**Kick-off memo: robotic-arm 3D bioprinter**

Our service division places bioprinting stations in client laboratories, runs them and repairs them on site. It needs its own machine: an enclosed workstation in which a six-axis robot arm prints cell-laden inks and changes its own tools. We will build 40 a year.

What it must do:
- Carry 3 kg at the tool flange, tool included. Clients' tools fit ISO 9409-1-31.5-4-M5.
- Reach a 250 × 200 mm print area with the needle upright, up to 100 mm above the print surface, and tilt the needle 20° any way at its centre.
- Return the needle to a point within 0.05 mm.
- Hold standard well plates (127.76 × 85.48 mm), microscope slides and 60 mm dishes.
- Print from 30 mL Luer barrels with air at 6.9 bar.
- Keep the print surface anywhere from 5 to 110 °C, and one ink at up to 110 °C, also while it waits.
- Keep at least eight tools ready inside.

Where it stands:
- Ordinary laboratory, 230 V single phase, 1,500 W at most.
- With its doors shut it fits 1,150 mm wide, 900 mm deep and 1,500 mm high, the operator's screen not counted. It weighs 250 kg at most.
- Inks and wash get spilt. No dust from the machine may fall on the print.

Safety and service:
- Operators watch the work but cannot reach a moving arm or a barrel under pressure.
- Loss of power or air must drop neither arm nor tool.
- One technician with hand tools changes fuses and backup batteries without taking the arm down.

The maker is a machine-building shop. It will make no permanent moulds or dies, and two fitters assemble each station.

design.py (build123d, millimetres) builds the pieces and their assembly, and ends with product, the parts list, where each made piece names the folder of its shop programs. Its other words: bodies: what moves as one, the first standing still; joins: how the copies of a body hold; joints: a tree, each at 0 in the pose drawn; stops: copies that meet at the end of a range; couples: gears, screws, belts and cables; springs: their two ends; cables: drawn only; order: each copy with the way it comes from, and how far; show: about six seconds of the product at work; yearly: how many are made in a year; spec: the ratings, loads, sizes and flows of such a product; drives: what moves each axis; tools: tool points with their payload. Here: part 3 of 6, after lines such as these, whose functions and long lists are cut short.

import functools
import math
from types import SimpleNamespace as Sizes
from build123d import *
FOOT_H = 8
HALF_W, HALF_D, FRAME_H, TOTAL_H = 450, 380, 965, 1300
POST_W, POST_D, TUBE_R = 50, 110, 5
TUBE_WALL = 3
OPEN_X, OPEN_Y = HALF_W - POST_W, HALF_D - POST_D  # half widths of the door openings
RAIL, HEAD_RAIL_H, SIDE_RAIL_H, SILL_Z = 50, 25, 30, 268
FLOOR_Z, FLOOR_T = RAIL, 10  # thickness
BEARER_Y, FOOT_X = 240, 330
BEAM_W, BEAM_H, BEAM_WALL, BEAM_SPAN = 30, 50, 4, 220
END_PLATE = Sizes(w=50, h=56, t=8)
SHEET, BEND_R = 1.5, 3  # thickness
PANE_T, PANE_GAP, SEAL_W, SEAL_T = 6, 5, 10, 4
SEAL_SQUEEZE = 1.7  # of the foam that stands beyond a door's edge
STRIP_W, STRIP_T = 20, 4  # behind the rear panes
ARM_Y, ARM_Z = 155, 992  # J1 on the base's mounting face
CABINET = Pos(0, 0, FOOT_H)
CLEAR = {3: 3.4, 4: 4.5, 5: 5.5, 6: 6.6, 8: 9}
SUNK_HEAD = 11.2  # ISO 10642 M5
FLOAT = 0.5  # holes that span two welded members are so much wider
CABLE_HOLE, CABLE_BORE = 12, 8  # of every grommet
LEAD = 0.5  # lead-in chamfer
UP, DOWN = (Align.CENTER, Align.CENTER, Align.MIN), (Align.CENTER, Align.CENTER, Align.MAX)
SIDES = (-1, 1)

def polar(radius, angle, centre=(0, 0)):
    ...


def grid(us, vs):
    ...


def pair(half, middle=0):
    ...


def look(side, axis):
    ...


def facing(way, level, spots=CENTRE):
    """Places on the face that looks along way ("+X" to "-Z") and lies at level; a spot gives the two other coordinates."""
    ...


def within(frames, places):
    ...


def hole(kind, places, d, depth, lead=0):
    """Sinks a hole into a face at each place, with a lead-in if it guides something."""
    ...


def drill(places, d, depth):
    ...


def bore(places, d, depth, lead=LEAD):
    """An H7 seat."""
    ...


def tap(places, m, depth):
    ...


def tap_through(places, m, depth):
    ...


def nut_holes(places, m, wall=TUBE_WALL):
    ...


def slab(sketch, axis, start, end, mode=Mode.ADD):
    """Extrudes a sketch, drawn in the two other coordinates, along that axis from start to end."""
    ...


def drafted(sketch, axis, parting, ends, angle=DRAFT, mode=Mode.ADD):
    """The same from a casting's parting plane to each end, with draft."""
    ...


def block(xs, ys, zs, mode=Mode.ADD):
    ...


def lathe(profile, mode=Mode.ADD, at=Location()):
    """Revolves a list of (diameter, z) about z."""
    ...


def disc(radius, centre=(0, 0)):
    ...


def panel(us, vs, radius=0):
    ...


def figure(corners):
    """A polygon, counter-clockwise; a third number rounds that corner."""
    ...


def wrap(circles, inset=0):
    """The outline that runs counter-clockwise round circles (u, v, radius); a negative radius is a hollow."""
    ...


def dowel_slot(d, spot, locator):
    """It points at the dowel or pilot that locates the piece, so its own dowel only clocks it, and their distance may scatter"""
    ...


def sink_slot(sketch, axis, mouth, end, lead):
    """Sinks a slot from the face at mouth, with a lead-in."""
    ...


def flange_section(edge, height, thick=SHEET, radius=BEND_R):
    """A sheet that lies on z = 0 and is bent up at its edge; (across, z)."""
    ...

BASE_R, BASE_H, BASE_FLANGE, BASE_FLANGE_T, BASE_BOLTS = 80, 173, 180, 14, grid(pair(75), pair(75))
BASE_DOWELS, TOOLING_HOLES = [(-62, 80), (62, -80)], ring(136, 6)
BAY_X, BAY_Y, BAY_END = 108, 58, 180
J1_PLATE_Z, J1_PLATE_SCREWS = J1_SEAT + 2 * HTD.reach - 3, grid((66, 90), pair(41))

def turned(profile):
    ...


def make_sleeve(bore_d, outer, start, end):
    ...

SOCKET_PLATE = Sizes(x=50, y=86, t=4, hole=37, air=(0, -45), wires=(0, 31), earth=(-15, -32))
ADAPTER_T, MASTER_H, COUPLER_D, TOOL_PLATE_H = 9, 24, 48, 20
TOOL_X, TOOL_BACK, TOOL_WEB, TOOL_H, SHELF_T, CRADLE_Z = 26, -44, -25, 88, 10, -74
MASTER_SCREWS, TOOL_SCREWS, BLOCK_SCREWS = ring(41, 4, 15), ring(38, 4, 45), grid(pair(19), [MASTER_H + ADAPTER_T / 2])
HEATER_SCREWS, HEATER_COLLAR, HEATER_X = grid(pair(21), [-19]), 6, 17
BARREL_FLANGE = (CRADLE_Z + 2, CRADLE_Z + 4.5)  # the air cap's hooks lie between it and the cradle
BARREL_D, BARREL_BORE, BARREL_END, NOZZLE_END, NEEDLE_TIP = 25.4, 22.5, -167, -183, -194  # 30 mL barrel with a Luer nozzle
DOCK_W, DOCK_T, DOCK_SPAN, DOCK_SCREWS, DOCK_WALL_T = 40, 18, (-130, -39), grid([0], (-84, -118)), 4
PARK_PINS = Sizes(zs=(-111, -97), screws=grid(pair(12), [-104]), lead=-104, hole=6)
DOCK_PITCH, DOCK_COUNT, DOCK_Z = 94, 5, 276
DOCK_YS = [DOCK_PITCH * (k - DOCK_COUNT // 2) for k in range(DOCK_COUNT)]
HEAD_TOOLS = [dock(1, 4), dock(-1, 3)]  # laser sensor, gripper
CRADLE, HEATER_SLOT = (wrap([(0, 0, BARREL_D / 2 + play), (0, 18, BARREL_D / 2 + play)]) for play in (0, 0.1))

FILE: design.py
def make_needle():
    # its hub twists into the barrel's Luer lock
    return turned([(0.2, NEEDLE_TIP), (0.8, NEEDLE_TIP), (0.8, NOZZLE_END - 5), (5, NOZZLE_END - 2), (7, NOZZLE_END + 7), (4.38, NOZZLE_END + 7),
                   (3.98, NOZZLE_END), (0.2, NOZZLE_END - 1)])


@functools.cache
def make_air_cap():
    """A quarter turn brings its hooks under the barrel's flange, against 275 N of air."""
    under, top = BARREL_FLANGE
    with BuildPart() as cap:
        for inner, span in ((16, (CRADLE_Z, under)), (21.2, (under, top + 8))):
            slab((disc(24) - disc(inner)) & panel(pair(24), pair(6)), "Z", *span)
        slab(wrap([(17, 0, 7), (0, 0.5, 14), (-17, 0, 7), (0, -0.5, 14)]), "Z", top, top + 8)
        lathe([(0, top - 8), (BARREL_BORE + 0.08, top - 8), (BARREL_BORE + 0.08, top), (26, top), (26, top + 8), (9, top + 18), (0, top + 18)])
        slab(disc(3, (0, top + 12)), "X", -16, 0)
        drill(facing("-X", -16, [(0, top + 12)]), 2, 17)
        drill(facing("-Z", top - 8), 2, 20)
    return cap.part


def make_heater_sleeve():
    """Open to the front like the cradle, so that the barrel slides in."""
    with BuildPart() as sleeve:
        slab(panel(pair(HEATER_X), pair(HEATER_X), 3) - HEATER_SLOT, "Z", BARREL_END + 2, -TOOL_H - HEATER_COLLAR)
    return sleeve.part


def make_heater_collar():
    """Carries the sleeve and insulates it."""
    with BuildPart() as collar:
        slab(panel(pair(TOOL_X), (TOOL_WEB, HEATER_X), 3) - HEATER_SLOT, "Z", -TOOL_H - HEATER_COLLAR, -TOOL_H)
        drill(facing("+Z", -TOOL_H, HEATER_SCREWS), CLEAR[3], HEATER_COLLAR)
    return collar.part


HEAD_TOP = -TOOL_PLATE_H - SHELF_T


def make_laser_head():
    with BuildPart() as head:
        slab(panel(pair(TOOL_X), (-18.5, 24), 3), "Z", HEAD_TOP - 58, HEAD_TOP)
        drill(facing("+Z", HEAD_TOP, TOOL_SCREWS), 3, 10)
        drill(facing("-Z", HEAD_TOP - 58, grid(pair(12), [2])), 12, 2)
    return head.part


GRIP_OPEN, GRIP_SHUT, FINGER_T = 90, 46, 4  # takes a microplate across, a slide by its ends, and a dish
GRIP_STROKE, GUIDE_Z, JAW = (GRIP_OPEN - GRIP_SHUT) / 2, HEAD_TOP - 52, (3, 25)
FINGERS = [HEAD_TOOLS[1] * Rot(0, 0, turn) for turn in (0, 180)]


def make_gripper():
    """A spring shuts it and air opens it, so it holds on when the air is let off."""
    end = JAW[1] + GRIP_STROKE
    with BuildPart() as gripper:
        slab(panel(pair(24), pair(18), 3), "Z", GUIDE_Z + 20, HEAD_TOP)
        slab(panel(pair(end + 3), pair(16), 3), "Z", GUIDE_Z, GUIDE_Z + 20)
        block(pair(end), pair(9.05), (GUIDE_Z + 3, GUIDE_Z + 15.05), Mode.SUBTRACT)
        for side in SIDES:  # the ends of these slots are the jaws' stops
            block((side * JAW[0], side * end), pair(6.1), (GUIDE_Z, GUIDE_Z + 3), Mode.SUBTRACT)
        drill(facing("+Z", HEAD_TOP, TOOL_SCREWS), 3, 10)
    return gripper.part


def make_gripper_finger():
    """A jaw with its rack, as it stands when shut."""
    outside = GRIP_SHUT / 2 + FINGER_T
    with BuildPart() as finger:
        block((-GRIP_STROKE, JAW[1]), (0.25, 9), (GUIDE_Z + 9.2, GUIDE_Z + 15))
        block(JAW, (0.25, 9), (GUIDE_Z + 9, GUIDE_Z + 15))
        block(JAW, pair(9), (GUIDE_Z + 3, GUIDE_Z + 9))
        block(JAW, pair(6), (GUIDE_Z - 8, GUIDE_Z + 3))
        block((GRIP_SHUT / 2, outside), pair(6), (GUIDE_Z - 68, GUIDE_Z - 1))
    return finger.part


# ================================================================ stage and needle box
STAGE_Y = -118
STAGE = CABINET * Pos(0, STAGE_Y, FLOOR_Z)
STAGE_W, STAGE_D, STAGE_H, STAGE_RIM, STAGE_LEDGE = 300, 255, 44, 3, 28
BED_Z, BED_T, SPRING_SEAT = 31, 12, 12  # three springs hold the plate up against the heads of its levelling bolts
LEVEL_BOLTS = [*grid(pair(130), [108]), (0, -108)]
STAGE_SCREWS, STAGE_GRIP = grid(pair(125), pair(60)), 20
COOLER_WINDOW = panel(pair(25), pair(35), 12)  # in stage and floor, for the cooler's two hoses and its cable
COOLER_BOTTOM, HOSE_D, HOSE_YS = BED_Z - 20, 6, pair(20)
WELL_PLATE = (128.3, 86)  # ANSI/SLAS 1-2004 microplate, 127.76 x 85.48
SLIDE_GLASS, DISH_D = (76.5, 26.5), 61  # ISO 8037 slide; 60 mm culture dish
PAD_AT, PAD_W, POCKET_DEPTH = (-126, -104), 28, 3
SLIDE_NESTS, FINGER_NOTCH, NOTCH_DEPTH = [(-80, -55), (-80, 70)], (24, 16), 6  # a notch at each end of a slide reaches under it
COOLER_SCREWS = grid(pair(54), [0])


def make_stage_body():
    with BuildPart() as body:
        slab(panel(pair(STAGE_W / 2), pair(STAGE_D / 2), 2), "Z", 0, STAGE_H)
        slab(panel(pair(STAGE_W / 2 - STAGE_RIM), pair(STAGE_D / 2 - STAGE_RIM), 6.5), "Z", STAGE_LEDGE, STAGE_H, Mode.SUBTRACT)
        slab(panel(pair(108), pair(90), 12), "Z", 6, STAGE_LEDGE, Mode.SUBTRACT)
        drill(facing("+Z", STAGE_LEDGE, LEVEL_BOLTS), 12.5, STAGE_LEDGE - SPRING_SEAT)
        tap_through(facing("+Z", SPRING_SEAT, LEVEL_BOLTS), 5, SPRING_SEAT)
        drill(facing("+Z", STAGE_LEDGE, STAGE_SCREWS), 10, STAGE_LEDGE - STAGE_GRIP)
        drill(facing("+Z", STAGE_GRIP, STAGE_SCREWS), CLEAR[5], STAGE_GRIP)
        slab(COOLER_WINDOW, "Z", 0, 6, Mode.SUBTRACT)
    return body.part


def nest(size, centre):
    """A pocket with relieved corners for something square."""
    with BuildSketch() as sketch:
        with Locations(centre):
            Rectangle(*size)
            with GridLocations(size[0] - 4, size[1] - 4, 2, 2):
                Circle(3.5)
    return sketch.sketch


def make_stage_plate():
    top = BED_Z + BED_T
    with BuildPart() as bed:
        slab(panel(pair(STAGE_W / 2 - STAGE_RIM - 1), pair(STAGE_D / 2 - STAGE_RIM - 1), 6), "Z", BED_Z, top)
        for pocket in (nest(WELL_PLATE[::-1], (70, 0)), *[nest(SLIDE_GLASS, spot) for spot in SLIDE_NESTS], disc(DISH_D / 2, (-20, 8)),
                       nest((PAD_W + 0.4,) * 2, PAD_AT),
                       panel((-125, -40), pair(7, 8), 6), panel(pair(7, -20), (-38, 54), 6)):
            slab(pocket, "Z", top - POCKET_DEPTH, top, Mode.SUBTRACT)
        for x, y in SLIDE_NESTS:
            for end in pair(SLIDE_GLASS[0] / 2 + 6, x):
                slab(panel(pair(FINGER_NOTCH[0] / 2, end), pair(FINGER_NOTCH[1] / 2, y), 6.5), "Z", top - NOTCH_DEPTH, top, Mode.SUBTRACT)
        drill(facing("+Z", top, LEVEL_BOLTS), 10, 6)
        drill(facing("+Z", top - 6, LEVEL_BOLTS), CLEAR[5], BED_T - 6)
        tap(facing("-Z", BED_Z, COOLER_SCREWS), 4, 5)
    return bed.part


def make_bed_seal():
    """Closes the slot round the plate; it is 0.5 wider than the slot."""
    def edge(out):
        return panel(pair(STAGE_W / 2 - STAGE_RIM - 1 + out), pair(STAGE_D / 2 - STAGE_RIM - 1 + out), 6 + out)

    with BuildPart() as seal:
        slab(edge(1.5) - edge(0), "Z", BED_Z + BED_T - 5, BED_Z + BED_T)
    return seal.part


def make_touch_pad():
    with BuildPart() as pad:
        slab(panel(pair(PAD_W / 2), pair(PAD_W / 2), 2), "Z", 0, POCKET_DEPTH)
    return pad.part


LEVEL_SPRING = Sizes(outer=12, wire=1.8, coils=5, free=22)


def make_levelling_spring():
    return make_sleeve(LEVEL_SPRING.outer - 2 * LEVEL_SPRING.wire, LEVEL_SPRING.outer, 0, BED_Z - SPRING_SEAT)

def make_stage_cooler():
    """Peltier modules between a flange and a water block. At 5 C the plate gains 25 W, and the chiller sheds that and their own 75 W at 12 K over its air."""
    with BuildPart() as cooler:
        block(pair(60), pair(40), (BED_Z - 4, BED_Z))
        block(pair(42), pair(21), (BED_Z - 8, BED_Z - 4))
        slab(panel(pair(48), pair(40), 4), "Z", COOLER_BOTTOM, BED_Z - 8)
        for y in HOSE_YS:
            slab(disc(5, (0, y)), "Z", COOLER_BOTTOM - 7, COOLER_BOTTOM)
        drill(facing("+Z", BED_Z, COOLER_SCREWS), CLEAR[4], 4)
    return cooler.part


# The chiller stands on the right side rail behind the vented cover, far below the mains and the arm: what it spills runs out by the cover's slots
CHILLER = Sizes(y=80, w=44, d=240, h=130, screws=grid([0], pair(127)), ports=(90, 40))


def make_stage_chiller():
    """Radiator, blowers, pump and tank in one. It draws air in by its outer face and blows it out at the top."""
    with BuildPart() as chiller:
        slab(panel(pair(15), pair(CHILLER.d / 2 + 14), 3), "Z", 0, 3)
        slab(panel(pair(CHILLER.w / 2), pair(CHILLER.d / 2), 3), "Z", 0, CHILLER.h)
        for y in pair(52, 12):
            slab(disc(46, (y, CHILLER.h / 2)) - disc(16, (y, CHILLER.h / 2)), "X", CHILLER.w / 2 - 20, CHILLER.w / 2, Mode.SUBTRACT)
        with Locations((0, 12, CHILLER.h)):
            with GridLocations(0, 10, 1, 19):
                Box(CHILLER.w - 10, 6, 10, align=DOWN, mode=Mode.SUBTRACT)
        slab(disc(11, (0, 18 - CHILLER.d / 2)), "Z", CHILLER.h, CHILLER.h + 8)  # filler cap
        drill(facing("+Z", 3, CHILLER.screws), CLEAR[4], 3)
    return chiller.part


NEEDLE_BOX = CABINET * Pos(0, 0, FLOOR_Z)
BOX_OUTLINE, BOX_H, BOX_WALL = [(150, 246), (178, 222), (308, 222), (308, 325), (150, 325)], 80, 8
EYE_W, EYE_D, EYE_COVER_T = 100, 27, 3
EYES = [facing("-X", 150 - EYE_D, [(288, EYE_W / 2)])[0], facing("+Y", 325 + EYE_D, [(200, EYE_W / 2)])[0]]  # the open backs of the two camera housings
EYE_SCREWS, EYE_CAMERA_SCREWS, BOX_SCREWS = grid((-44, 0, 44), pair(44)) + grid(pair(44), [0]), grid(pair(12), [0]), [(200, 260), (285, 300)]
BOX_INSERTS, INSERT_D, INSERT_L = within(EYES, facing("+Z", 4 - EYE_D, EYE_CAMERA_SCREWS) + facing("+Z", 0, EYE_SCREWS)), 4, 6  # heat-set M3 inserts
EYE_OUTLETS = [facing("+Y", 338, [(135, 22)])[0], facing("+X", 250, [(340, 22)])[0]]


def make_needle_box():
    """Two cameras look across the open box and find the needle's tip."""
    with BuildPart() as box:
        slab(figure(BOX_OUTLINE), "Z", 0, BOX_H)
        slab(offset(figure(BOX_OUTLINE), -BOX_WALL, mode=Mode.PRIVATE), "Z", 5, BOX_H, Mode.SUBTRACT)
        for eye in EYES:
            extrude(eye * panel(pair(EYE_W / 2), pair(EYE_W / 2), 3), amount=-EYE_D)
            extrude(eye * panel(pair(EYE_W / 2 - 12), pair(EYE_W / 2 - 12), 4), amount=4 - EYE_D, mode=Mode.SUBTRACT)
            drill([eye], 14.5, EYE_D + BOX_WALL)
        drill(BOX_INSERTS, INSERT_D, INSERT_L + 2)
        drill(EYE_OUTLETS, 7, 14)
        drill(facing("+Z", 5, BOX_SCREWS), CLEAR[4], 5)
    return box.part


@functools.cache
def make_insert(m, length=INSERT_L):
    return make_sleeve(m, m + 1, -length, 0)


def make_needle_box_cover():
    with BuildPart() as cover:
        slab(panel(pair(EYE_W / 2), pair(EYE_W / 2), 3), "Z", 0, EYE_COVER_T)
        drill(facing("+Z", EYE_COVER_T, EYE_SCREWS), CLEAR[3], EYE_COVER_T)
    return cover.part


def make_needle_camera():
    with BuildPart() as camera:
        block(pair(16), pair(16), (4 - EYE_D, 18 - EYE_D))
        slab(disc(7), "Z", -EYE_D - 6, 4 - EYE_D)
        drill(facing("-Z", 4 - EYE_D, EYE_CAMERA_SCREWS), CLEAR[3], 14)
    return camera.part


BOTTLE_AT, CUP_BORE, CUP_D, CUP_H, CUP_FLOOR = (-226, -20), 46.5, 54, 34, 4  # a clear cup keeps the bottle in its taught place
CUP = CABINET * Pos(*BOTTLE_AT, FLOOR_Z)
BOTTLE = CUP * Pos(0, 0, CUP_FLOOR)
CUP_PROFILE = [(0, 0), (CUP_D - 1, 0), (CUP_D, LEAD), (CUP_D, CUP_H - LEAD), (CUP_D - 1, CUP_H), (CUP_BORE + 2, CUP_H), (CUP_BORE, CUP_H - 1),
               (CUP_BORE, CUP_FLOOR + LEAD), (CUP_BORE - 1, CUP_FLOOR), (0, CUP_FLOOR)]


def make_bottle_cup():
    with BuildPart() as cup:
        lathe(CUP_PROFILE)
        hole("drilled", facing("+Z", CUP_FLOOR), CLEAR[5], CUP_FLOOR, (SUNK_HEAD - CLEAR[5]) / 2)
    return cup.part


def make_wash_wick():
    """Draws the wash up to 8 under the cap's mouth."""
    return turned([(0, 3), (8.3, 3), (8.3, 104), (0, 104)])


def make_wash_bottle():
    return turned([(0, 0), (42, 0), (46, 2), (46, 68), (38, 73), (38, 84), (33, 84), (33, 71), (41, 66), (41, 3), (0, 3)])


def make_wash_bottle_cap():
    with BuildPart() as cap:
        lathe([(38, 73), (52, 73), (52, 98), (24, 98), (24, 112), (14, 112), (8, 108), (8, 84), (38, 84)])
        slab(disc(7, (0, 92)), "X", 10, 44)
    return cap.part


# ================================================================ frame: sawn steel tube, welded
POST_X, POST_Y = HALF_W - POST_W / 2, HALF_D - POST_D / 2
HEAD_Z, SIDE_HEAD_Z = FRAME_H - HEAD_RAIL_H, FRAME_H - SIDE_RAIL_H
LAMP_SPOT, LAMP_TURN = (316, 913), 27
STUD_L = 14  # M8, of feet and lamps
WALL_SCREWS, COVER_SCREWS = grid(pair(298), (72, 236)), grid(pair(287), (42, 218))
STOP_AT, STOP_SCREW_SPAN, STOP_INLET_Z = (-324, 913), 22, 816
TRACK_Y, TRACK_SPAN, TRACK_SCREW_ZS = -325, (594, 745), (607, 732)
POST_INLETS = [(TRACK_Y, STOP_INLET_Z), (-291, 667)]  # for the stop button, and for the screen behind its arm
STALK_Y, STALK_SCREW_ZS, CAMERA_INLET_Z = -320, (335, 385), 545
SPARE_HOLES = grid((-316, -352), (276, 318, 735, 770))
NEEDLE_INLET = (345, FLOOR_Z + 22)
# The stage's lines enter the right side rail: the hoses rise out of it to the chiller, and the cable runs on into the rear post
RAIL_HOSE_YS, STAGE_CABLE_X = [STAGE_Y + y for y in HOSE_YS], POST_X + 11
RAIL_INLETS = grid([STAGE_Y, *RAIL_HOSE_YS], [RAIL / 2])
BAY_OUTLET_Z = DOCK_Z + PARK_PINS.lead  # the leads of heated dock and chiller leave the walls by the rear posts
# Hood and frame are each drilled for these screws after welding, and the frame's holes leave 2 each way under large washers
HOOD_SCREW_X, HOOD_SCREW_YS, HOOD_HOLE, HOOD_WASHER = 430, (-90, 200), 9, Sizes(bore=5.3, d=15, t=2)
BLANK_X, BLANK_D = 427, 22  # a black plug closes the opening under each front one
DECK_X, DECK_YS, DECK_T, DECK_BEND_R = 418, (-372, 15), 4, 6
FRAME_EARTH = (DECK_X - 7, 130)  # on the right head rail
DECK_SIDE_SCREW_YS, DECK_FRONT_SCREW_XS = (-150, -10), (-250, 0, 250)
FLOOR_SCREW_XS, LINER_SCREW_XS, COLLAR_SCREW_XS, ARM_PLATE_SCREW_XS = (-380, -120, 120, 380), (-350, 350), (-119, 28, 179), (-125, 0, 205)
BEAM_YS, LINER_Z = pair(BEAM_SPAN / 2, ARM_Y), ARM_Z - BEAM_H - SHEET
REAR_Y, REAR_JOINT_X, REAR_SCREW_ZS, REAR_SCREW_XS, REAR_CLAMP_ZS = HALF_D - 8, -53, (125, 495, 865), (-220, 170), (158, 826)

# A door's frame: the origin is the middle of its hinge side on the cabinet's skin; x runs to the free edge, y inward, z up (hand 1) or down.
HINGE = Sizes(h=86, pivot=(4, -9), knuckle=8, jamb_screws=grid([22], pair(25)), pane_screws=grid([36], pair(22)))
SWITCH_W, SWITCH_DEPTH, SWITCH_GRIP, ACTUATOR_T = 50, 20, 30, 12
ACTUATOR_SCREW_IN, ACTUATOR_SCREW_DROPS = 48, (45, 100)  # from the free edge, and from the head rail
# A pane twists about its top corner, so a guard lock on the post stops and holds each door beside its handle
LOCK_H, LOCK_GRIP, LOCK_STUB = 25, 20, 8
LOCK_DEEP, LOCK_LONG = 40, 120
LOCK_TONGUE = Sizes(w=10, l=10, zs=(12, 20), bolt=5)  # on the striker; the lock's spring bolt, drawn back here, enters its hole
STRIKER_W, STRIKER_GRIP, PULL_IN, PULL_SCREWS = 24, 7, 18, grid([0], pair(20))  # a side door's pull and striker share their screws
PANE_WASHER_T = 1  # nylon, under every head that bears on a pane


def door(origin, along, inward, width, zs, hinges, switch, lock):
    hand = round(Vector(along).cross(Vector(inward)).Z)
    frame = Location(Plane((*origin, sum(zs) / 2), x_dir=along, z_dir=(0, 0, hand)))
    return Sizes(frame=frame, hand=hand, w=width, h=zs[1] - zs[0], hinges=pair(hinges), switch=width - switch, lock=lock, out=-Vector(inward),
                 along=Vector(along))


FRONT_DOOR = door((OPEN_X, -HALF_D), (-1, 0, 0), (0, 1, 0), 2 * OPEN_X, (RAIL, HEAD_Z), 328, 36, -406)
LEFT_DOOR, RIGHT_DOOR = (door((side * HALF_W, OPEN_Y), (0, -1, 0), (-side, 0, 0), 2 * OPEN_Y, (SILL_Z, SIDE_HEAD_Z), 217, switch, -222)
                         for side, switch in zip(SIDES, (60, 36)))
DOORS = [FRONT_DOOR, LEFT_DOOR, RIGHT_DOOR]
KNOB_AT, PULL_AT = (FRONT_DOOR.w - 52, FRONT_DOOR.lock), (LEFT_DOOR.w - PULL_IN, LEFT_DOOR.lock)


def hinges(leaf):
    return [leaf.frame * Pos(0, 0, z) for z in leaf.hinges]


def jamb_holes(leaf):
    return within(hinges(leaf), facing("+X", 0, HINGE.jamb_screws))


def switch_place(leaf, y=PANE_T + ACTUATOR_T + SWITCH_DEPTH / 2):
    """The underside of the head rail over the door switch, looking down."""
    return leaf.frame * facing(look(-leaf.hand, "Z"), leaf.hand * leaf.h / 2, [(leaf.switch, y)])[0]


def switch_holes(leaf):
    return within(switch_place(leaf), facing("+Z", 0, grid(pair(15), [0])))


def lock_place(leaf, y=PANE_T + ACTUATOR_T + SWITCH_DEPTH / 2):
    """The face of the post at a door's free edge, looking at the hinges; its y runs along the post."""
    return leaf.frame * facing("-X", leaf.w, [(y, leaf.hand * leaf.lock)])[0]


LOCK_SCREWS = grid([0], pair(15))


def lock_holes(*leaves):
    for leaf in leaves:
        nut_holes(within(lock_place(leaf), facing("+Z", 0, LOCK_SCREWS)), 4)
        drill([lock_place(leaf)], LOCK_STUB, TUBE_WALL)


def striker_screws(leaf):
    return [(leaf.w - PULL_IN, leaf.lock + v) for _, v in PULL_SCREWS]


def catch_screws(leaf):
    """The screws that pass a pane from outside: the actuator's, and those of the front door's striker."""
    return grid([leaf.w - ACTUATOR_SCREW_IN], [leaf.h / 2 - drop for drop in ACTUATOR_SCREW_DROPS]) + striker_screws(leaf) * (leaf is FRONT_DOOR)


def box_tube(axis, us, vs, span, wall=TUBE_WALL):
    """A length of rectangular hollow section."""
    inside = [(min(s) + wall, max(s) - wall) for s in (us, vs)]
    slab(panel(us, vs, TUBE_R + wall - TUBE_WALL) - panel(*inside, TUBE_R - TUBE_WALL), axis, *span)


def post(sx, sy, more):
    """Posts are drawn where they stand."""
    inner, outer = look(-sx, "X"), look(sx, "X")
    with BuildPart() as tube:
        box_tube("Z", pair(POST_W / 2, sx * POST_X), pair(POST_D / 2, sy * POST_Y), (0, FRAME_H))
        nut_holes(facing(inner, sx * OPEN_X, [(sy * LAMP_SPOT[0], LAMP_SPOT[1])]), 8)
        nut_holes(facing(inner, sx * OPEN_X, [s for s in WALL_SCREWS if s[0] * sy > 0]), 4)
        nut_holes(facing(outer, sx * HALF_W, [s for s in COVER_SCREWS if s[0] * sy > 0]), 4)
        more()
    return tube.part


def make_post_front_left():
    def more():
        nut_holes(facing("-X", -HALF_W, grid([STOP_AT[0]], pair(STOP_SCREW_SPAN, STOP_AT[1]))), 4)
        nut_holes(facing("-X", -HALF_W, grid([TRACK_Y], TRACK_SCREW_ZS)), 6)
        nut_holes(facing("+X", -OPEN_X, grid([STALK_Y], STALK_SCREW_ZS)), 5)
        drill(facing("-X", -HALF_W, POST_INLETS) + facing("+X", -OPEN_X, [(STALK_Y, CAMERA_INLET_Z)]), CABLE_HOLE, TUBE_WALL)
        lock_holes(FRONT_DOOR, LEFT_DOOR)

    return post(-1, -1, more)


def make_post_front_right():
    def more():
        nut_holes(jamb_holes(FRONT_DOOR), 5)
        tap_through(facing("-X", OPEN_X, SPARE_HOLES), 5, TUBE_WALL)
        lock_holes(RIGHT_DOOR)

    return post(1, -1, more)


def make_post_rear_left():
    def more():
        nut_holes(jamb_holes(LEFT_DOOR), 5)
        drill(facing("-Y", OPEN_Y, [(-POST_X, BAY_OUTLET_Z)]), CABLE_HOLE, TUBE_WALL)

    return post(-1, 1, more)


def make_post_rear_right():
    def more():
        nut_holes(jamb_holes(RIGHT_DOOR), 5)
        drill(facing("-X", OPEN_X, [NEEDLE_INLET]), CABLE_HOLE, TUBE_WALL)
        drill(facing("-Y", OPEN_Y, [(STAGE_CABLE_X, RAIL / 2), (POST_X, BAY_OUTLET_Z)]), CABLE_HOLE, TUBE_WALL)

    return post(1, 1, more)


def make_bottom_rail():
    with BuildPart() as tube:
        box_tube("X", pair(RAIL / 2), (0, RAIL), pair(OPEN_X))
    return tube.part


def make_side_rail():
    with BuildPart() as tube:
        box_tube("Y", pair(RAIL / 2), (0, RAIL), pair(OPEN_Y))
        drill(facing("-X", -RAIL / 2, RAIL_INLETS) + facing("+Z", RAIL, grid([0], RAIL_HOSE_YS)), CABLE_HOLE, TUBE_WALL)
        nut_holes(facing("+Z", RAIL, [(x, CHILLER.y + y) for x, y in CHILLER.screws]), 4)
    return tube.part


def make_sill():
    with BuildPart() as tube:
        box_tube("Y", pair(RAIL / 2), (SILL_Z - RAIL, SILL_Z), pair(OPEN_Y))
    return tube.part


def make_front_head_rail():
    with BuildPart() as tube:
        box_tube("X", (-HALF_D, RAIL - HALF_D), (HEAD_Z, FRAME_H), pair(OPEN_X))
        nut_holes(switch_holes(FRONT_DOOR) + facing("+Z", FRAME_H, grid(DECK_FRONT_SCREW_XS, [RAIL / 2 - HALF_D])), 4)
    return tube.part


def make_rear_head_rail():
    with BuildPart() as tube:
        box_tube("X", (HALF_D - RAIL, HALF_D), (HEAD_Z, FRAME_H), pair(OPEN_X))
    return tube.part


def side_head_rail(side, leaf):
    hood = grid([side * HOOD_SCREW_X], HOOD_SCREW_YS)
    with BuildPart() as tube:
        box_tube("Y", pair(RAIL / 2, side * POST_X), (SIDE_HEAD_Z, FRAME_H), pair(OPEN_Y))
        nut_holes(switch_holes(leaf) + facing("+Z", FRAME_H, grid([side * (DECK_X - 7)], DECK_SIDE_SCREW_YS) + [FRAME_EARTH] * (side > 0)), 4)
        drill(facing("-Z", SIDE_HEAD_Z, [(side * BLANK_X, HOOD_SCREW_YS[0])]), BLANK_D, TUBE_WALL)
        drill(facing("-Z", SIDE_HEAD_Z, hood[1:]), HOOD_WASHER.d + 3, TUBE_WALL)
        drill(facing("+Z", FRAME_H, hood), HOOD_HOLE, TUBE_WALL)
    return tube.part


def make_blanking_plug():
    head, barb, hollow = BLANK_D + 3, BLANK_D + 1.6, BLANK_D - 4
    return turned([(0, 1.5), (head - 2, 1.5), (head, 0), (BLANK_D, 0), (BLANK_D, -TUBE_WALL), (barb, -TUBE_WALL), (BLANK_D - 1, -TUBE_WALL - 2.5),
                   (hollow, -TUBE_WALL - 2.5), (hollow, 0), (0, 0)])


def make_left_head_rail():
    return side_head_rail(-1, LEFT_DOOR)


def make_right_head_rail():
    return side_head_rail(1, RIGHT_DOOR)


def make_bearer():
    with BuildPart() as tube:
        box_tube("X", pair(RAIL / 2), (0, FLOOR_Z - FLOOR_T), pair(OPEN_X))
        nut_holes(facing("+Z", FLOOR_Z - FLOOR_T, grid(FLOOR_SCREW_XS, [0])), 5)
        nut_holes(facing("-Z", 0, grid(pair(FOOT_X), [0])), 8)
    return tube.part


def make_cross_beam():
    with BuildPart() as tube:
        box_tube("X", pair(BEAM_W / 2), (ARM_Z - BEAM_H, ARM_Z), pair(OPEN_X - END_PLATE.t), BEAM_WALL)
        nut_holes(facing("+Z", ARM_Z, grid(ARM_PLATE_SCREW_XS, [0])), 8, BEAM_WALL)
        nut_holes(facing("-Z", ARM_Z - BEAM_H, grid(LINER_SCREW_XS + COLLAR_SCREW_XS, [0])), 6, BEAM_WALL)
    return tube.part


def make_beam_end_plate():
    """It is welded all round to its beam, and then along its foot, its sides and the rail's top to the frame; the rear ones span rail and post."""
    with BuildPart() as end:
        block(pair(END_PLATE.t / 2), pair(END_PLATE.w / 2), (0, END_PLATE.h))
    return end.part


def make_rear_upright_strip():
    with BuildPart() as strip:
        block(pair(STRIP_W / 2), (REAR_Y - STRIP_T, REAR_Y), (RAIL, HEAD_Z))
        tap_through(facing("+Y", REAR_Y, grid([0], REAR_SCREW_ZS)), 4, STRIP_T)
    return strip.part


def make_rear_cross_strip():
    with BuildPart() as strip:
        block(pair(OPEN_X - STRIP_W), (REAR_Y - STRIP_T, REAR_Y), pair(STRIP_W / 2))
        tap_through(facing("+Y", REAR_Y, grid(REAR_SCREW_XS, [0])), 4, STRIP_T)
    return strip.part


def make_foot():
    return turned([(0, -FOOT_H), (46, -FOOT_H), (50, 0), (8, 0), (8, STUD_L), (0, STUD_L)])


# ================================================================ plates and panels
def plate(us, vs, thick, radius=3):
    slab(panel(us, vs, radius), "Z", 0, thick)


def on_stage(spots):
    return [(x, y + STAGE_Y) for x, y in spots]


def under_arm(spots):
    return [(x, y + ARM_Y) for x, y in spots]


FLOOR_SCREWS = grid(FLOOR_SCREW_XS, pair(BEARER_Y))
LINER_SCREWS, ARM_PLATE_SCREWS, ARM_PLATE_T = grid(LINER_SCREW_XS, BEAM_YS), grid(ARM_PLATE_SCREW_XS, BEAM_YS), 20
SWITCH_WAYS = [(-345, -312), (-382, -210), (382, -218)]  # the door switches' cables rise through liner and deck
PLATE_GAP = 4  # floor and liner stand so far off the welded frame, which holds 3 either way; sealant fills it
PLATE_HALF = (OPEN_X - PLATE_GAP, HALF_D - RAIL - PLATE_GAP)
COLLAR_SCREWS, BAY_ROOM = grid(COLLAR_SCREW_XS, BEAM_YS), 85  # with the collar off, the bay cover slides so far


def make_floor():
    with BuildPart() as floor:
        plate(*map(pair, PLATE_HALF), FLOOR_T)
        hole("drilled", facing("+Z", FLOOR_T, FLOOR_SCREWS), CLEAR[5], FLOOR_T, (SUNK_HEAD - CLEAR[5]) / 2)
        tap_through(facing("+Z", FLOOR_T, on_stage(STAGE_SCREWS) + [BOTTLE_AT]), 5, FLOOR_T)
        tap_through(facing("+Z", FLOOR_T, BOX_SCREWS), 4, FLOOR_T)
        hole("drilled", facing("+Z", FLOOR_T, on_stage(LEVEL_BOLTS)), CLEAR[6], 2)  # room for the levelling bolts' tips
        slab(Pos(0, STAGE_Y) * COOLER_WINDOW, "Z", 0, FLOOR_T, Mode.SUBTRACT)
    return floor.part


def make_liner():
    with BuildPart() as liner:
        plate(*map(pair, PLATE_HALF), SHEET)
        slab(panel((-BASE_FLANGE / 2 - 6, BAY_END + BAY_ROOM), pair(BASE_FLANGE / 2 + 4, ARM_Y), 6), "Z", 0, SHEET, Mode.SUBTRACT)
        drill(facing("+Z", SHEET, LINER_SCREWS + COLLAR_SCREWS), CLEAR[6] + FLOAT, SHEET)
        drill(facing("+Z", SHEET, SWITCH_WAYS), CABLE_HOLE, SHEET)
    return liner.part


def round_base(out):
    """The section of the arm's base and bay at the ceiling."""
    return disc(BASE_R + out) + panel((0, BAY_END + out), pair(BAY_Y + out), 6 + out)


def make_collar():
    """Two halves, one turned over, close the liner round the arm"""
    with BuildPart() as collar:
        plate((COLLAR_SCREW_XS[0] - 14, BAY_END + BAY_ROOM + 12), (0.1, BEAM_SPAN / 2 + 14), SHEET)
        slab(round_base(2), "Z", 0, SHEET, Mode.SUBTRACT)
        drill(facing("+Z", SHEET, grid(COLLAR_SCREW_XS, [BEAM_SPAN / 2])), CLEAR[6] + FLOAT, SHEET)
    return collar.part


def make_collar_seal():
    """Edge trim whose foam bead is drawn 0.7 into the base."""
    half = panel((-BASE_FLANGE, 2 * BAY_END), (0.1, BASE_FLANGE))
    with BuildPart() as seal:
        slab((round_base(8) - round_base(-0.7)) & half, "Z", -SHEET, 2 * SHEET)
        slab(round_base(10) - round_base(2), "Z", 0, SHEET, Mode.SUBTRACT)
    return seal.part


COLLARS = [CABINET * Pos(0, ARM_Y, LINER_Z - SHEET / 2) * Rot(turn, 0, 0) * Pos(0, 0, -SHEET / 2) for turn in (180, 0)]


def sealant(zs, reach, end_rails, side_rails):
    """A bead that fills the gutter between a plate and the frame's tubes"""
    with BuildPart() as bead:
        slab(panel(*[pair(half + PLATE_GAP + r) for half, r in zip(PLATE_HALF, reach)]) - panel(*map(pair, PLATE_HALF), 3), "Z", *zs)
        for side in SIDES:
            slab(panel(pair(RAIL / 2, side * (HALF_D - RAIL / 2)), end_rails, TUBE_R), "X", -OPEN_X, OPEN_X, Mode.SUBTRACT)
            slab(panel(pair(RAIL / 2, side * POST_X), side_rails, TUBE_R), "Y", -OPEN_Y, OPEN_Y, Mode.SUBTRACT)
            for end in SIDES:
                slab(panel(pair(POST_W / 2, side * POST_X), pair(POST_D / 2, end * POST_Y), TUBE_R), "Z", *zs, Mode.SUBTRACT)
    return bead.part


def make_floor_seal():
    return sealant((FLOOR_Z - 6, FLOOR_Z), (3, 3), (0, RAIL), (0, RAIL))


def make_liner_seal():
    return sealant((LINER_Z, LINER_Z + SHEET), (0, 4), (HEAD_Z, FRAME_H), (SIDE_HEAD_Z, FRAME_H))


ARM_PLATE_SLOT, ARM_SLOT_DEPTH = dowel_slot(6, *under_arm(BASE_DOWELS)[::-1]), 10


def make_arm_plate():
    with BuildPart() as carrier:
        plate((-150, 230), pair((BEAM_SPAN + BEAM_W) / 2, ARM_Y), ARM_PLATE_T, 8)
        slab(panel(pair(SOCKET_PLATE.x + 4), pair(SOCKET_PLATE.y + 3, ARM_Y), 7), "Z", 0, ARM_PLATE_T, Mode.SUBTRACT)
        hole("drilled", facing("+Z", ARM_PLATE_T, ARM_PLATE_SCREWS + under_arm(BASE_BOLTS)), CLEAR[8], ARM_PLATE_T)
        hole("drilled", facing("+Z", ARM_PLATE_T, under_arm(J1_PLATE_SCREWS)), 10, ARM_PLATE_T)  # a long key tensions the J1 belt from above
        bore(facing("-Z", 0, under_arm(BASE_DOWELS[:1])), 6, ARM_PLATE_T)
        sink_slot(ARM_PLATE_SLOT, "Z", 0, ARM_SLOT_DEPTH, LEAD)
    return carrier.part


def upright(side, x):
    """A flat piece on a side wall: its x runs along the wall, its y up, its z away from the middle of the cabinet."""
    return CABINET * Location(Plane((side * x, 0, 0), x_dir=(0, side, 0), z_dir=(side, 0, 0)))


LOWER_COVER_T = 2


def make_lower_cover():
    with BuildPart() as cover:
        plate(pair(304), (24, 238), LOWER_COVER_T, 8)
        drill(facing("+Z", LOWER_COVER_T, COVER_SCREWS), CLEAR[4] + FLOAT, LOWER_COVER_T)
    return cover.part


def make_vented_cover():
    """The right one. The chiller breathes in through the lower slots, which reach down past the rail's top and drain it, and out through the upper"""
    with BuildPart() as cover:
        add(make_lower_cover())
        with BuildSketch() as slots:
            for bottom, top in ((RAIL - 5, 160), (180, 215)):
                with Locations((CHILLER.y, (bottom + top) / 2)):
                    with GridLocations(13, 0, 19, 1):
                        SlotOverall(top - bottom, 6, rotation=90)
        slab(slots.sketch, "Z", 0, LOWER_COVER_T, Mode.SUBTRACT)
    return cover.part


def make_dock_wall():
    with BuildPart() as wall:
        plate(pair(312), (FLOOR_Z + 1, SILL_Z - 2), DOCK_WALL_T)
        drill(facing("+Z", DOCK_WALL_T, WALL_SCREWS), CLEAR[4] + FLOAT, DOCK_WALL_T)
        tap_through(facing("+Z", DOCK_WALL_T, grid(DOCK_YS, [DOCK_Z + z for _, z in DOCK_SCREWS])), 4, DOCK_WALL_T)
        drill(facing("+Z", DOCK_WALL_T, [(0, BAY_OUTLET_Z)]), CABLE_HOLE, DOCK_WALL_T)  # behind the middle dock, for the lead of a heated one
    return wall.part


# ---------------------------------------------------------------- hood: five sheets, welded at the seams
HOOD_H, HOOD_RETURN, HOOD_FLANGE = TOTAL_H - FRAME_H - SHEET, 16, 30
VENT_AT, VENT_W, VENT_H, VENT_T, FAN, FAN_T = (-197, 1121), 195, 155, 18, 120, 38
FAN_SCREWS = grid(pair(52.5), pair(52.5))  # 120 mm fan
INLET_AT, INLET_CUT, AIR_INLET_AT = (300, 70), (27.5, 47.5), (370, 70)  # on the hood's back
DATA_AT, KEYSTONE = grid((-200, -160), [70]), (14.8, 19.3)  # network and USB, in keystone cut-outs level with them
EARTH_AT = [(-378, -110), (240, 70)]  # on the deck and on the hood's back
EXHAUST_SLOTS = grid([-330 + 18 * k for k in range(14)], [230])
# Service hatches: the back one for the encoders' cells and the arm's plugs, the right one for regulator, dispenser and fuses
HATCH = Sizes(w=300, h=230, lap=20, back=(70, 175), right=(-190, HOOD_H - 175), screws=grid(pair(140), pair(105)))


def hatch_opening(centre):
    slab(panel(pair(HATCH.w / 2 - HATCH.lap, centre[0]), pair(HATCH.h / 2 - HATCH.lap, centre[1]), 8), "Z", 0, SHEET, Mode.SUBTRACT)
    hole("drilled", facing("-Z", 0, [(centre[0] + u, centre[1] + v) for u, v in HATCH.screws]), 6.4, SHEET)


def make_hatch():
    with BuildPart() as hatch:
        plate(pair(HATCH.w / 2), pair(HATCH.h / 2), SHEET, 8)
        drill(facing("+Z", SHEET, HATCH.screws), CLEAR[5] + FLOAT, SHEET)
    return hatch.part


def hood_end(more=lambda: None):
    """Drawn lying on its outer face, with y up the hood."""
    with BuildPart() as sheet:
        slab(flange_section(HALF_W, HOOD_RETURN), "Y", 0, HOOD_H)
        mirror(about=Plane.YZ)
        more()
    return sheet.part


def make_hood_front():
    return hood_end()


def make_hood_back():
    def more():
        with BuildSketch() as openings:
            with Locations(*EXHAUST_SLOTS):
                SlotOverall(110, 8, rotation=90)
            with Locations(INLET_AT):
                RectangleRounded(*INLET_CUT, 2)
            with Locations(*DATA_AT):
                RectangleRounded(*KEYSTONE, 0.5)
        slab(openings.sketch, "Z", 0, SHEET, Mode.SUBTRACT)
        drill(facing("-Z", 0, [AIR_INLET_AT]), 14.2, SHEET)
        hole("drilled", facing("-Z", 0, EARTH_AT[1:]), 4, SHEET)
        hatch_opening(HATCH.back)

    return hood_end(more)


def hood_side(side):
    """Drawn lying on its outer face; y = 0 is the hood's top, and the flange stands up at its foot."""
    with BuildPart() as sheet:
        slab(flange_section(HOOD_H, HOOD_FLANGE), "X", *pair(HALF_D - HOOD_RETURN))
        hole("drilled", facing("+Y", HOOD_H, grid([side * y for y in HOOD_SCREW_YS], [HALF_W - HOOD_SCREW_X])), 6.4, SHEET)
        if side < 0:
            centre = (-VENT_AT[0], FRAME_H + HOOD_H - VENT_AT[1])
            drill(facing("+Z", SHEET, [centre]), FAN - 4, SHEET)
            drill(facing("+Z", SHEET, [(centre[0] + u, centre[1] + v) for u, v in FAN_SCREWS]), CLEAR[4], SHEET)
        else:
            hatch_opening(HATCH.right)
    return sheet.part


def make_hood_left():
    return hood_side(-1)


def make_hood_right():
    return hood_side(1)


def make_hood_top():
    with BuildPart() as sheet:
        plate(pair(HALF_W), pair(HALF_D), SHEET, BEND_R + SHEET)
    return sheet.part


HOOD_ENDS = [CABINET * Location(Plane((0, side * HALF_D, FRAME_H), x_dir=(side, 0, 0), z_dir=(0, -side, 0))) for side in SIDES]
HOOD_SIDES = [CABINET * Location(Plane((side * HALF_W, 0, FRAME_H + HOOD_H), x_dir=(0, side, 0), z_dir=(-side, 0, 0))) for side in SIDES]
VENT = upright(-1, HALF_W) * Pos(-VENT_AT[0], VENT_AT[1], 0)
INLET, AIR_INLET = (HOOD_ENDS[1] * facing("-Z", 0, [spot])[0] for spot in (INLET_AT, AIR_INLET_AT))
DATA_PORTS = within(HOOD_ENDS[1], facing("-Z", 0, DATA_AT))
HATCHES = [HOOD_ENDS[1] * facing("-Z", 0, [HATCH.back])[0], HOOD_SIDES[1] * facing("-Z", 0, [HATCH.right])[0]]


def make_clinch_nut():
    return turned([(5, -0.9), (6.4, -0.9), (6.4, 0), (8.7, 0), (8.7, 2), (5, 2)])


def make_vent_grille():
    louvres, pitch = 11, 11.5
    with BuildPart() as grille:
        plate(pair(VENT_W / 2), pair(VENT_H / 2), VENT_T, 6)
        fillet(grille.faces().sort_by(Axis.Z)[-1].edges(), 3)
        block(pair(VENT_W / 2 - 12), pair(VENT_H / 2 - 12), (0, VENT_T - 4), Mode.SUBTRACT)
        with Locations((0, 0, VENT_T)):
            with GridLocations(86, pitch, 2, louvres):
                Box(80, 7.5, 4, align=DOWN, mode=Mode.SUBTRACT)
        for row, short in enumerate((24, 16, 7)):  # the upper rear louvres end in a sweep
            block((-83, short - 83), pair(3.75, pitch * (louvres // 2 - row)), (VENT_T - 4, VENT_T))
        slab(panel(pair(VENT_W), pair(VENT_H)) - panel(pair(VENT_W / 2 - 0.8), pair(VENT_H / 2 - 0.8), 5.2), "Z", *pair(0.5, VENT_T / 2), Mode.SUBTRACT)  # seam
        for spot in FAN_SCREWS:
            slab(disc(4.5, spot), "Z", 0, VENT_T - 1)
        drill(facing("-Z", 0, FAN_SCREWS), 4, 12)
    return grille.part


def make_filter_mat():
    with BuildPart() as mat:
        block(pair(VENT_W / 2 - 12), pair(VENT_H / 2 - 12), (0, VENT_T - 4))
        drill(facing("-Z", 0, FAN_SCREWS), 9, VENT_T)
    return mat.part


def make_fan():
    with BuildPart() as fan:
        slab(panel(pair(FAN / 2), pair(FAN / 2), 6) - disc(FAN / 2 - 2), "Z", -SHEET - FAN_T, -SHEET)
        slab(disc(24), "Z", -SHEET - FAN_T, -SHEET - 3)
        for angle in (0, 90):
            with Locations(Pos(0, 0, -SHEET - FAN_T) * Rot(0, 0, angle)):
                Box(FAN - 2, 5, 3, align=UP)
        with Locations(*[Pos(0, 0, -SHEET - FAN_T / 2) * Rot(0, 0, 360 * k / 7) * Pos(38, 0, 0) * Rot(40, 0, 0) for k in range(7)]):
            Box(34, 28, 1.5)
        drill(facing("+Z", -SHEET, FAN_SCREWS), CLEAR[4], FAN_T)
    return fan.part


def make_mains_inlet():
    half = INLET_CUT[0] / 2
    with BuildPart() as inlet:
        plate(pair(15.5), pair(25.75), 3, 2)
        slab(panel(pair(half - 0.2), pair(INLET_CUT[1] / 2 - 0.2), 2.3), "Z", -24, 0)
        block(pair(8), (-18, 20), (-32, -24))  # tabs, under their boots
        block(pair(12.3), pair(8.3, -13.5), (-13.5, 3), Mode.SUBTRACT)  # IEC 60320 C14
        block(pair(11.5), pair(3.5, 0.3), (3, 3.5))  # fuse drawer
        block(pair(8.8), pair(6.3, 14), (3, 6.5))  # rocker
        for side in SIDES:  # snaps
            slab(figure([(side * (half - 0.5), -SHEET - 0.1), (side * (half - 0.5), -SHEET - 7), (side * (half + 0.8), -SHEET - 0.1)][::side]), "Y", -4, 4)
    return inlet.part


DATA_SOCKET_L = 30


def make_data_socket(network):
    """A coupler that snaps into the sheet; a patch lead plugs into its back."""
    half, high = (size / 2 - 0.2 for size in KEYSTONE)
    with BuildPart() as socket:
        plate(pair(half + 2), pair(high + 2), 2, 1)
        slab(panel(pair(half), pair(high), 0.8), "Z", -DATA_SOCKET_L, 0)
        for side in SIDES:  # snaps
            slab(figure([(side * (half - 0.3), -SHEET - 0.1), (side * (half - 0.3), -SHEET - 7), (side * (half + 0.8), -SHEET - 0.1)][::side]), "Y", -4, 4)
        if network:  # IEC 60603-7, 8P8C
            block(pair(5.95), pair(3.45), (-12, 2), Mode.SUBTRACT)
            block(pair(3.1), (0, 6.2), (-12, 2), Mode.SUBTRACT)
        else:  # USB type A
            slab(panel(pair(6.25), pair(2.56)) - panel(pair(5.55), (0, 1.84)), "Z", -7, 2, Mode.SUBTRACT)
    return socket.part


def make_air_inlet(nut):
    with BuildPart() as union:
        with BuildSketch(Plane.XY.offset(-SHEET - 4 if nut else 0)):
            RegularPolygon(8.5, 6, major_radius=False)
        extrude(amount=4)
        if not nut:
            slab(disc(7), "Z", -20, 12)
        drill(facing("+Z", 12), 14 if nut else 6, 40)
    return union.part


# ---------------------------------------------------------------- doors and rear panes
def pane_place(leaf):
    """A pane is drawn flat, with x toward the free edge and y up."""
    return CABINET * leaf.frame * Pos(0, PANE_T * (leaf.hand > 0), 0) * Rot(90 * leaf.hand, 0, 0)


def door_pane(leaf, handle_holes, m):
    with BuildPart() as pane:
        plate((PANE_GAP, leaf.w - PANE_GAP), pair(leaf.h / 2 - PANE_GAP), PANE_T, 4)
        drill(facing("+Z", PANE_T, [(x, z + middle) for middle in leaf.hinges for x, z in HINGE.pane_screws]), CLEAR[6], PANE_T)
        drill(facing("+Z", PANE_T, handle_holes), CLEAR[m], PANE_T)
        drill(facing("+Z", PANE_T, catch_screws(leaf)), 5, PANE_T)
    return pane.part


def make_front_pane():
    return door_pane(FRONT_DOOR, [KNOB_AT], 5)


def make_side_pane():
    return door_pane(LEFT_DOOR, striker_screws(LEFT_DOOR), 4)


def on_door(leaf, spot, y=0):
    """A place on a door's outer face (or y inside it), looking out; spot is (toward the free edge, up)."""
    return CABINET * leaf.frame * facing("-Y", y, [(spot[0], leaf.hand * spot[1])])[0]


def make_door_seal(leaf):
    with BuildPart() as seal:
        slab(panel((-SEAL_SQUEEZE, leaf.w + SEAL_SQUEEZE), pair(leaf.h / 2 + SEAL_SQUEEZE), 2) - panel((SEAL_W, leaf.w - SEAL_W), pair(leaf.h / 2 - SEAL_W)),
             "Y", PANE_T, PANE_T + SEAL_T)
        for z in leaf.hinges:
            block((-5, 3.5), (0, 20), pair(HINGE.h / 2, z), Mode.SUBTRACT)
    return seal.part


@functools.cache
def make_hinge_jamb_leaf():
    (x, y), r = HINGE.pivot, HINGE.knuckle
    with BuildPart() as leaf:
        block((0, 4), (0, 32), pair(HINGE.h / 2))
        block((0, 4), (y, 0), pair(20))
        slab(disc(r, HINGE.pivot), "Z", -20, 20)
        slab(disc(3, HINGE.pivot), "Z", -38, 38)
        block((x - 6, x + 2), (y - 13, y), pair(20))  # stops the door square to the wall
        drill(facing("+X", 4, HINGE.jamb_screws), CLEAR[5], 4)
    return leaf.part


@functools.cache
def make_hinge_door_leaf():
    (x, y), r = HINGE.pivot, HINGE.knuckle
    with BuildPart() as leaf:
        slab(panel((x + r + 0.5, 56), pair(HINGE.h / 2), 4), "Y", y + 2, 0)
        for side in SIDES:
            slab(disc(r, HINGE.pivot) + panel((x, 20), (y + 2, y + r)), "Z", side * 20.1, side * HINGE.h / 2)
        slab(disc(3.05, HINGE.pivot), "Z", -39, 39, Mode.SUBTRACT)
        drill(facing("+Y", 0, HINGE.pane_screws), 5, 6)
    return leaf.part


@functools.cache
def make_hinge_back_plate():
    with BuildPart() as clamp:
        slab(panel((14, 56), pair(HINGE.h / 2), 4), "Y", PANE_T, PANE_T + 5)
        drill(facing("+Y", PANE_T + 5, HINGE.pane_screws), CLEAR[5], 5)
    return clamp.part


def actuator_holes():
    return facing("-Y", -ACTUATOR_T / 2, grid([FRONT_DOOR.w - FRONT_DOOR.switch - ACTUATOR_SCREW_IN], ACTUATOR_SCREW_DROPS))


def actuator_place(leaf):
    return CABINET * switch_place(leaf, PANE_T + ACTUATOR_T / 2) * Rot(0, 0, 180 * (leaf is LEFT_DOOR))


def make_switch_actuator():
    """Drawn from the head rail, with z downward."""
    with BuildPart() as actuator:
        slab(panel(pair(SWITCH_W / 2), (SEAL_W + 0.5, 120), 6), "Y", *pair(ACTUATOR_T / 2))
        drill(actuator_holes(), 4, ACTUATOR_T)
    return actuator.part


def striker_holes():
    return facing("+X", ACTUATOR_T / 2, [(v, PULL_IN) for _, v in PULL_SCREWS])


def striker_place(leaf):
    """Drawn from the post, like its lock, which lies on its +x."""
    place = CABINET * lock_place(leaf, PANE_T + ACTUATOR_T / 2)
    return place * Rot(0, 0, 180 * (Plane(place).x_dir.dot(leaf.out) > 0))


def make_striker(tapped):
    with BuildPart() as striker:
        slab(panel(pair(SWITCH_W / 2), (SEAL_W + 0.5, STRIKER_W), 2), "X", *pair(ACTUATOR_T / 2))
        block((0, ACTUATOR_T / 2 + LOCK_TONGUE.l), pair(LOCK_TONGUE.w / 2), LOCK_TONGUE.zs)
        bolt_at = (ACTUATOR_T / 2 + LOCK_TONGUE.l / 2, sum(LOCK_TONGUE.zs) / 2)
        drill(facing("+Y", LOCK_TONGUE.w / 2, [bolt_at]), LOCK_TONGUE.bolt, LOCK_TONGUE.w)
        drill(striker_holes(), 4 if tapped else CLEAR[4], ACTUATOR_T)
        if not tapped:
            drill(striker_holes(), 7.5, ACTUATOR_T - STRIKER_GRIP)
    return striker.part


def make_door_lock():
    with BuildPart() as lock:
        face, (low, high) = -SWITCH_DEPTH / 2, LOCK_TONGUE.zs
        slab(panel((face, face + LOCK_DEEP), (-SWITCH_W / 2, LOCK_LONG - SWITCH_W / 2), 2), "Z", 0, LOCK_H)
        block((face, face + LOCK_TONGUE.l + 1), pair(LOCK_TONGUE.w / 2 + 1), (low - 1.5, high + 1), Mode.SUBTRACT)  # the tongue swings in
        slab(disc(LOCK_STUB / 2 - 0.2), "Z", -2 * TUBE_WALL, 0)  # the cable's sleeve, through the post's wall
        drill(facing("+Z", LOCK_H, LOCK_SCREWS), 7.5, LOCK_H - LOCK_GRIP)
        drill(facing("+Z", LOCK_GRIP, LOCK_SCREWS), CLEAR[4], LOCK_GRIP)
    return lock.part


def make_pane_washer(m):
    return make_sleeve(m + 0.3, 3 * m, -PANE_WASHER_T, 0)

def make_door_switch():
    with BuildPart() as switch:
        slab(panel(pair(SWITCH_W / 2), pair(SWITCH_DEPTH / 2), 2), "Z", 0, SWITCH_GRIP + 5)
        drill(facing("+Z", SWITCH_GRIP + 5, grid(pair(15), [0])), 7.5, 5)
        drill(facing("+Z", SWITCH_GRIP, grid(pair(15), [0])), CLEAR[4], SWITCH_GRIP)
    return switch.part


def make_door_knob():
    with BuildPart() as knob:
        lathe([(0, 0), (16, 0), (16, 10), (22, 14), (22, 22), (20, 24), (0, 24)])
        drill(facing("-Z", 0), 5, 10)
    return knob.part


def make_door_pull():
    with BuildPart() as pull:
        slab(figure([(-28, 0), (28, 0), (28, 13, 4), (-28, 13, 4)]), "X", -5, 5)
        slab(panel(pair(13), (-5, 9), 3), "X", -5, 5, Mode.SUBTRACT)
        drill(facing("-Z", 0, PULL_SCREWS), 4, 9)
    return pull.part


REAR = CABINET * Location(Plane((0, REAR_Y + PANE_T, 0), x_dir=(1, 0, 0), z_dir=(0, -1, 0)))
REAR_SCREWS = grid(pair(OPEN_X - STRIP_W / 2), REAR_SCREW_ZS) + grid(REAR_SCREW_XS, (RAIL + STRIP_W / 2, HEAD_Z - STRIP_W / 2))
REAR_CLAMP_SCREWS = grid(pair(25), [0])


def rear_pane(side):
    holes = [s for s in REAR_SCREWS if (s[0] - REAR_JOINT_X) * side > 0]
    with BuildPart() as pane:
        plate((REAR_JOINT_X + side * 0.6, side * (OPEN_X - 1)), (RAIL + 1, HEAD_Z - 1), PANE_T, 1)
        drill(facing("+Z", PANE_T, holes), 5, PANE_T)
        drill(facing("+Z", PANE_T, grid([REAR_JOINT_X + side * REAR_CLAMP_SCREWS[1][0]], REAR_CLAMP_ZS)), CLEAR[6], PANE_T)
    return pane.part


def make_rear_pane_left():
    return rear_pane(-1)


def make_rear_pane_right():
    return rear_pane(1)


def make_pane_clamp(inner):
    with BuildPart() as clamp:
        slab(panel(pair(45), pair(HINGE.h / 2), 4), "Z", *((PANE_T, PANE_T + 7) if inner else (-5, 0)))
        drill(facing("-Z", PANE_T if inner else -5, REAR_CLAMP_SCREWS), 5 if inner else CLEAR[5], 6)
    return clamp.part


# ================================================================ fittings on the posts
LAMPS = [CABINET * facing(look(-sx, "X"), sx * OPEN_X, [(sy * LAMP_SPOT[0], LAMP_SPOT[1])])[0] * Rot(0, 0, 180 * (sx > 0) + sx * sy * LAMP_TURN)
         for sx in SIDES for sy in SIDES]
LAMP_HEAD = Pos(0, 0, 24) * Rot(78, 0, 0)


@functools.cache
def make_lamp():
    with BuildPart() as lamp:
        lathe([(0, -STUD_L), (8, -STUD_L), (8, 0), (26, 0), (26, 3), (20, 7), (9, 7), (9, 24), (0, 24)])
        with BuildSketch(Plane(LAMP_HEAD * Rot(90, 0, 0))):
            with BuildLine():
                ThreePointArc((0, -7), (15.5, 22), (19.5, 58))
                Polyline((19.5, 58), (16, 58), (16, 57), (17, 57), (17, 54), (0, 54), (0, -7))  # a rolled rim holds the lens
            make_face()
        revolve(axis=Axis(LAMP_HEAD))
    return lamp.part


def make_lamp_lens():
    return turned([(0, 54), (34, 54), (34, 57), (0, 57)])


STOP = upright(-1, HALF_W) * Pos(-STOP_AT[0], STOP_AT[1], 0)
STOP_W, STOP_SEAM, STOP_H = 68, 24, 52


def make_stop_base():
    with BuildPart() as base:
        plate(pair(STOP_W / 2), pair(STOP_W / 2), STOP_SEAM, 6)
        block(pair(STOP_W / 2 - 3), pair(STOP_W / 2 - 3), (3, STOP_SEAM), Mode.SUBTRACT)
        block(pair(15), pair(14), (3, STOP_SEAM))  # two contact blocks
        slab(disc(11, (0, 13)), "Y", -STOP_W / 2 - 9, -STOP_W / 2)
        slab(disc(9, (0, 13)), "Y", -STOP_W / 2 - 24, -STOP_W / 2)
        drill(facing("+Z", 3, grid([0], pair(STOP_SCREW_SPAN))), CLEAR[4], 3)
    return base.part


def make_stop_lid():
    with BuildPart() as lid:
        slab(panel(pair(STOP_W / 2), pair(STOP_W / 2), 6), "Z", STOP_SEAM, STOP_H)
        fillet(lid.faces().sort_by(Axis.Z)[-1].edges(), 3)
        block(pair(STOP_W / 2 - 3), pair(STOP_W / 2 - 3), (STOP_SEAM, STOP_H - 4), Mode.SUBTRACT)
        lathe([(0, STOP_H), (46, STOP_H), (44, STOP_H + 5), (35, STOP_H + 5), (33, STOP_H + 18), (0, STOP_H + 18)])
        drill(facing("+Z", STOP_H + 18), 22, 30)
        drill(facing("+Z", STOP_H, grid(pair(26), pair(26))), 6, 2)
    return lid.part


def make_stop_button():
    return turned([(0, STOP_SEAM), (22, STOP_SEAM), (22, STOP_H + 22), (40, STOP_H + 24), (40, STOP_H + 34), (30, STOP_H + 40), (0, STOP_H + 42)])


PIVOT, SCREEN_ARM_Z, SCREEN_ARM, SCREEN_ARM_W, SCREEN_ARM_H = (-484, TRACK_Y), 667, 331, 24, 42
SCREEN_SWING = 80  # keeps the screen out of the front door's sweep
SCREEN_W, SCREEN_H, SCREEN_T, PICTURE = 358, 290, 40, (304, 228)
SCREEN = CABINET * Pos(-841, -381, 693) * Rot(0, 0, -17) * Rot(0, -4, 0)  # it looks along -y; the head's own swivel and tilt are drawn as set
VESA = grid(pair(50), pair(50))  # VESA 100
HEAD_PIN = (PIVOT[0] - SCREEN_ARM, TRACK_Y)


def make_screen_track():
    back, half = PIVOT[0] + SCREEN_ARM_W / 2, SCREEN_ARM_W / 2
    with BuildPart() as track:
        slab(panel((-HALF_W - 18, -HALF_W), pair(22, TRACK_Y), 5), "Z", *TRACK_SPAN)
        block((-HALF_W - 18, -HALF_W - 8), pair(7, TRACK_Y), TRACK_SPAN, Mode.SUBTRACT)
        block((back, -HALF_W - 8), pair(19, TRACK_Y), pair(33, SCREEN_ARM_Z))
        for side in SIDES:
            slab(disc(half, PIVOT) + panel((PIVOT[0], back), pair(half, TRACK_Y)), "Z", SCREEN_ARM_Z + side * (SCREEN_ARM_H / 2 + 0.05),
                 SCREEN_ARM_Z + side * 33)
        slab(disc(5, PIVOT), "Z", *pair(30, SCREEN_ARM_Z))
        block((PIVOT[0] - 16, back), (TRACK_Y + half, TRACK_Y + half + 4), pair(23, SCREEN_ARM_Z))
        near, far = (polar(along, 180 + SCREEN_SWING, polar(half, 270 + SCREEN_SWING, PIVOT)) for along in (4, 17))
        slab(figure([near, far, (back + 1, far[1]), (back + 1, near[1])]), "Z", *pair(23, SCREEN_ARM_Z))  # stop
        drill(facing("-X", -HALF_W - 8, grid([TRACK_Y], TRACK_SCREW_ZS)), CLEAR[6], 8)
    return track.part


def make_screen_arm():
    with BuildPart() as arm:
        slab(wrap([(*HEAD_PIN, SCREEN_ARM_W / 2), (*PIVOT, SCREEN_ARM_W / 2)]), "Z", *pair(SCREEN_ARM_H / 2, SCREEN_ARM_Z))
        drill(facing("+Z", SCREEN_ARM_Z + SCREEN_ARM_H / 2, [PIVOT]), 10.05, SCREEN_ARM_H)
        drill(facing("+Z", SCREEN_ARM_Z + SCREEN_ARM_H / 2, [HEAD_PIN]), 12, 30)
    return arm.part


def make_screen_head():
    frame, top = CABINET.inverse() * SCREEN, SCREEN_ARM_Z + SCREEN_ARM_H / 2
    with BuildPart() as head:
        extrude(frame * facing("+Y", SCREEN_T)[0] * panel(pair(58), pair(58), 8), amount=3)
        pin = (frame.inverse() * Pos(*HEAD_PIN, top + 17)).position
        extrude(frame * facing("+Y", SCREEN_T + 3, [(pin.X, pin.Z)])[0] * disc(11), amount=pin.Y - SCREEN_T - 3)
        slab(disc(12, HEAD_PIN), "Z", top, top + 34)
        slab(disc(6.005, HEAD_PIN), "Z", top - 28, top)
        drill(within(frame, facing("+Y", SCREEN_T + 3, VESA)), CLEAR[4], 3)
    return head.part


def make_screen():
    with BuildPart() as screen:
        slab(panel(pair(SCREEN_W / 2), pair(SCREEN_H / 2), 9), "Y", 0, 16)
        fillet(screen.faces().sort_by(Axis.Y)[0].edges(), 2)
        drafted(panel(pair(SCREEN_W / 2 - 20), pair(SCREEN_H / 2 - 20), 30), "Y", 16, [SCREEN_T], 35)
        block(pair(PICTURE[0] / 2 + 1.2), (0, 2), pair(PICTURE[1] / 2 + 1.2), Mode.SUBTRACT)
        drill(facing("+Y", SCREEN_T, VESA), 4, 10)
    return screen.part


def make_screen_glass():
    with BuildPart() as glass:
        block(pair(PICTURE[0] / 2), (0, 2), pair(PICTURE[1] / 2))
    return glass.part


STALK_JOINTS = [(-OPEN_X + 5, 360), (-333, 361), (-328, 410), (-351, 411), (-345, 458)]  # (x, z)
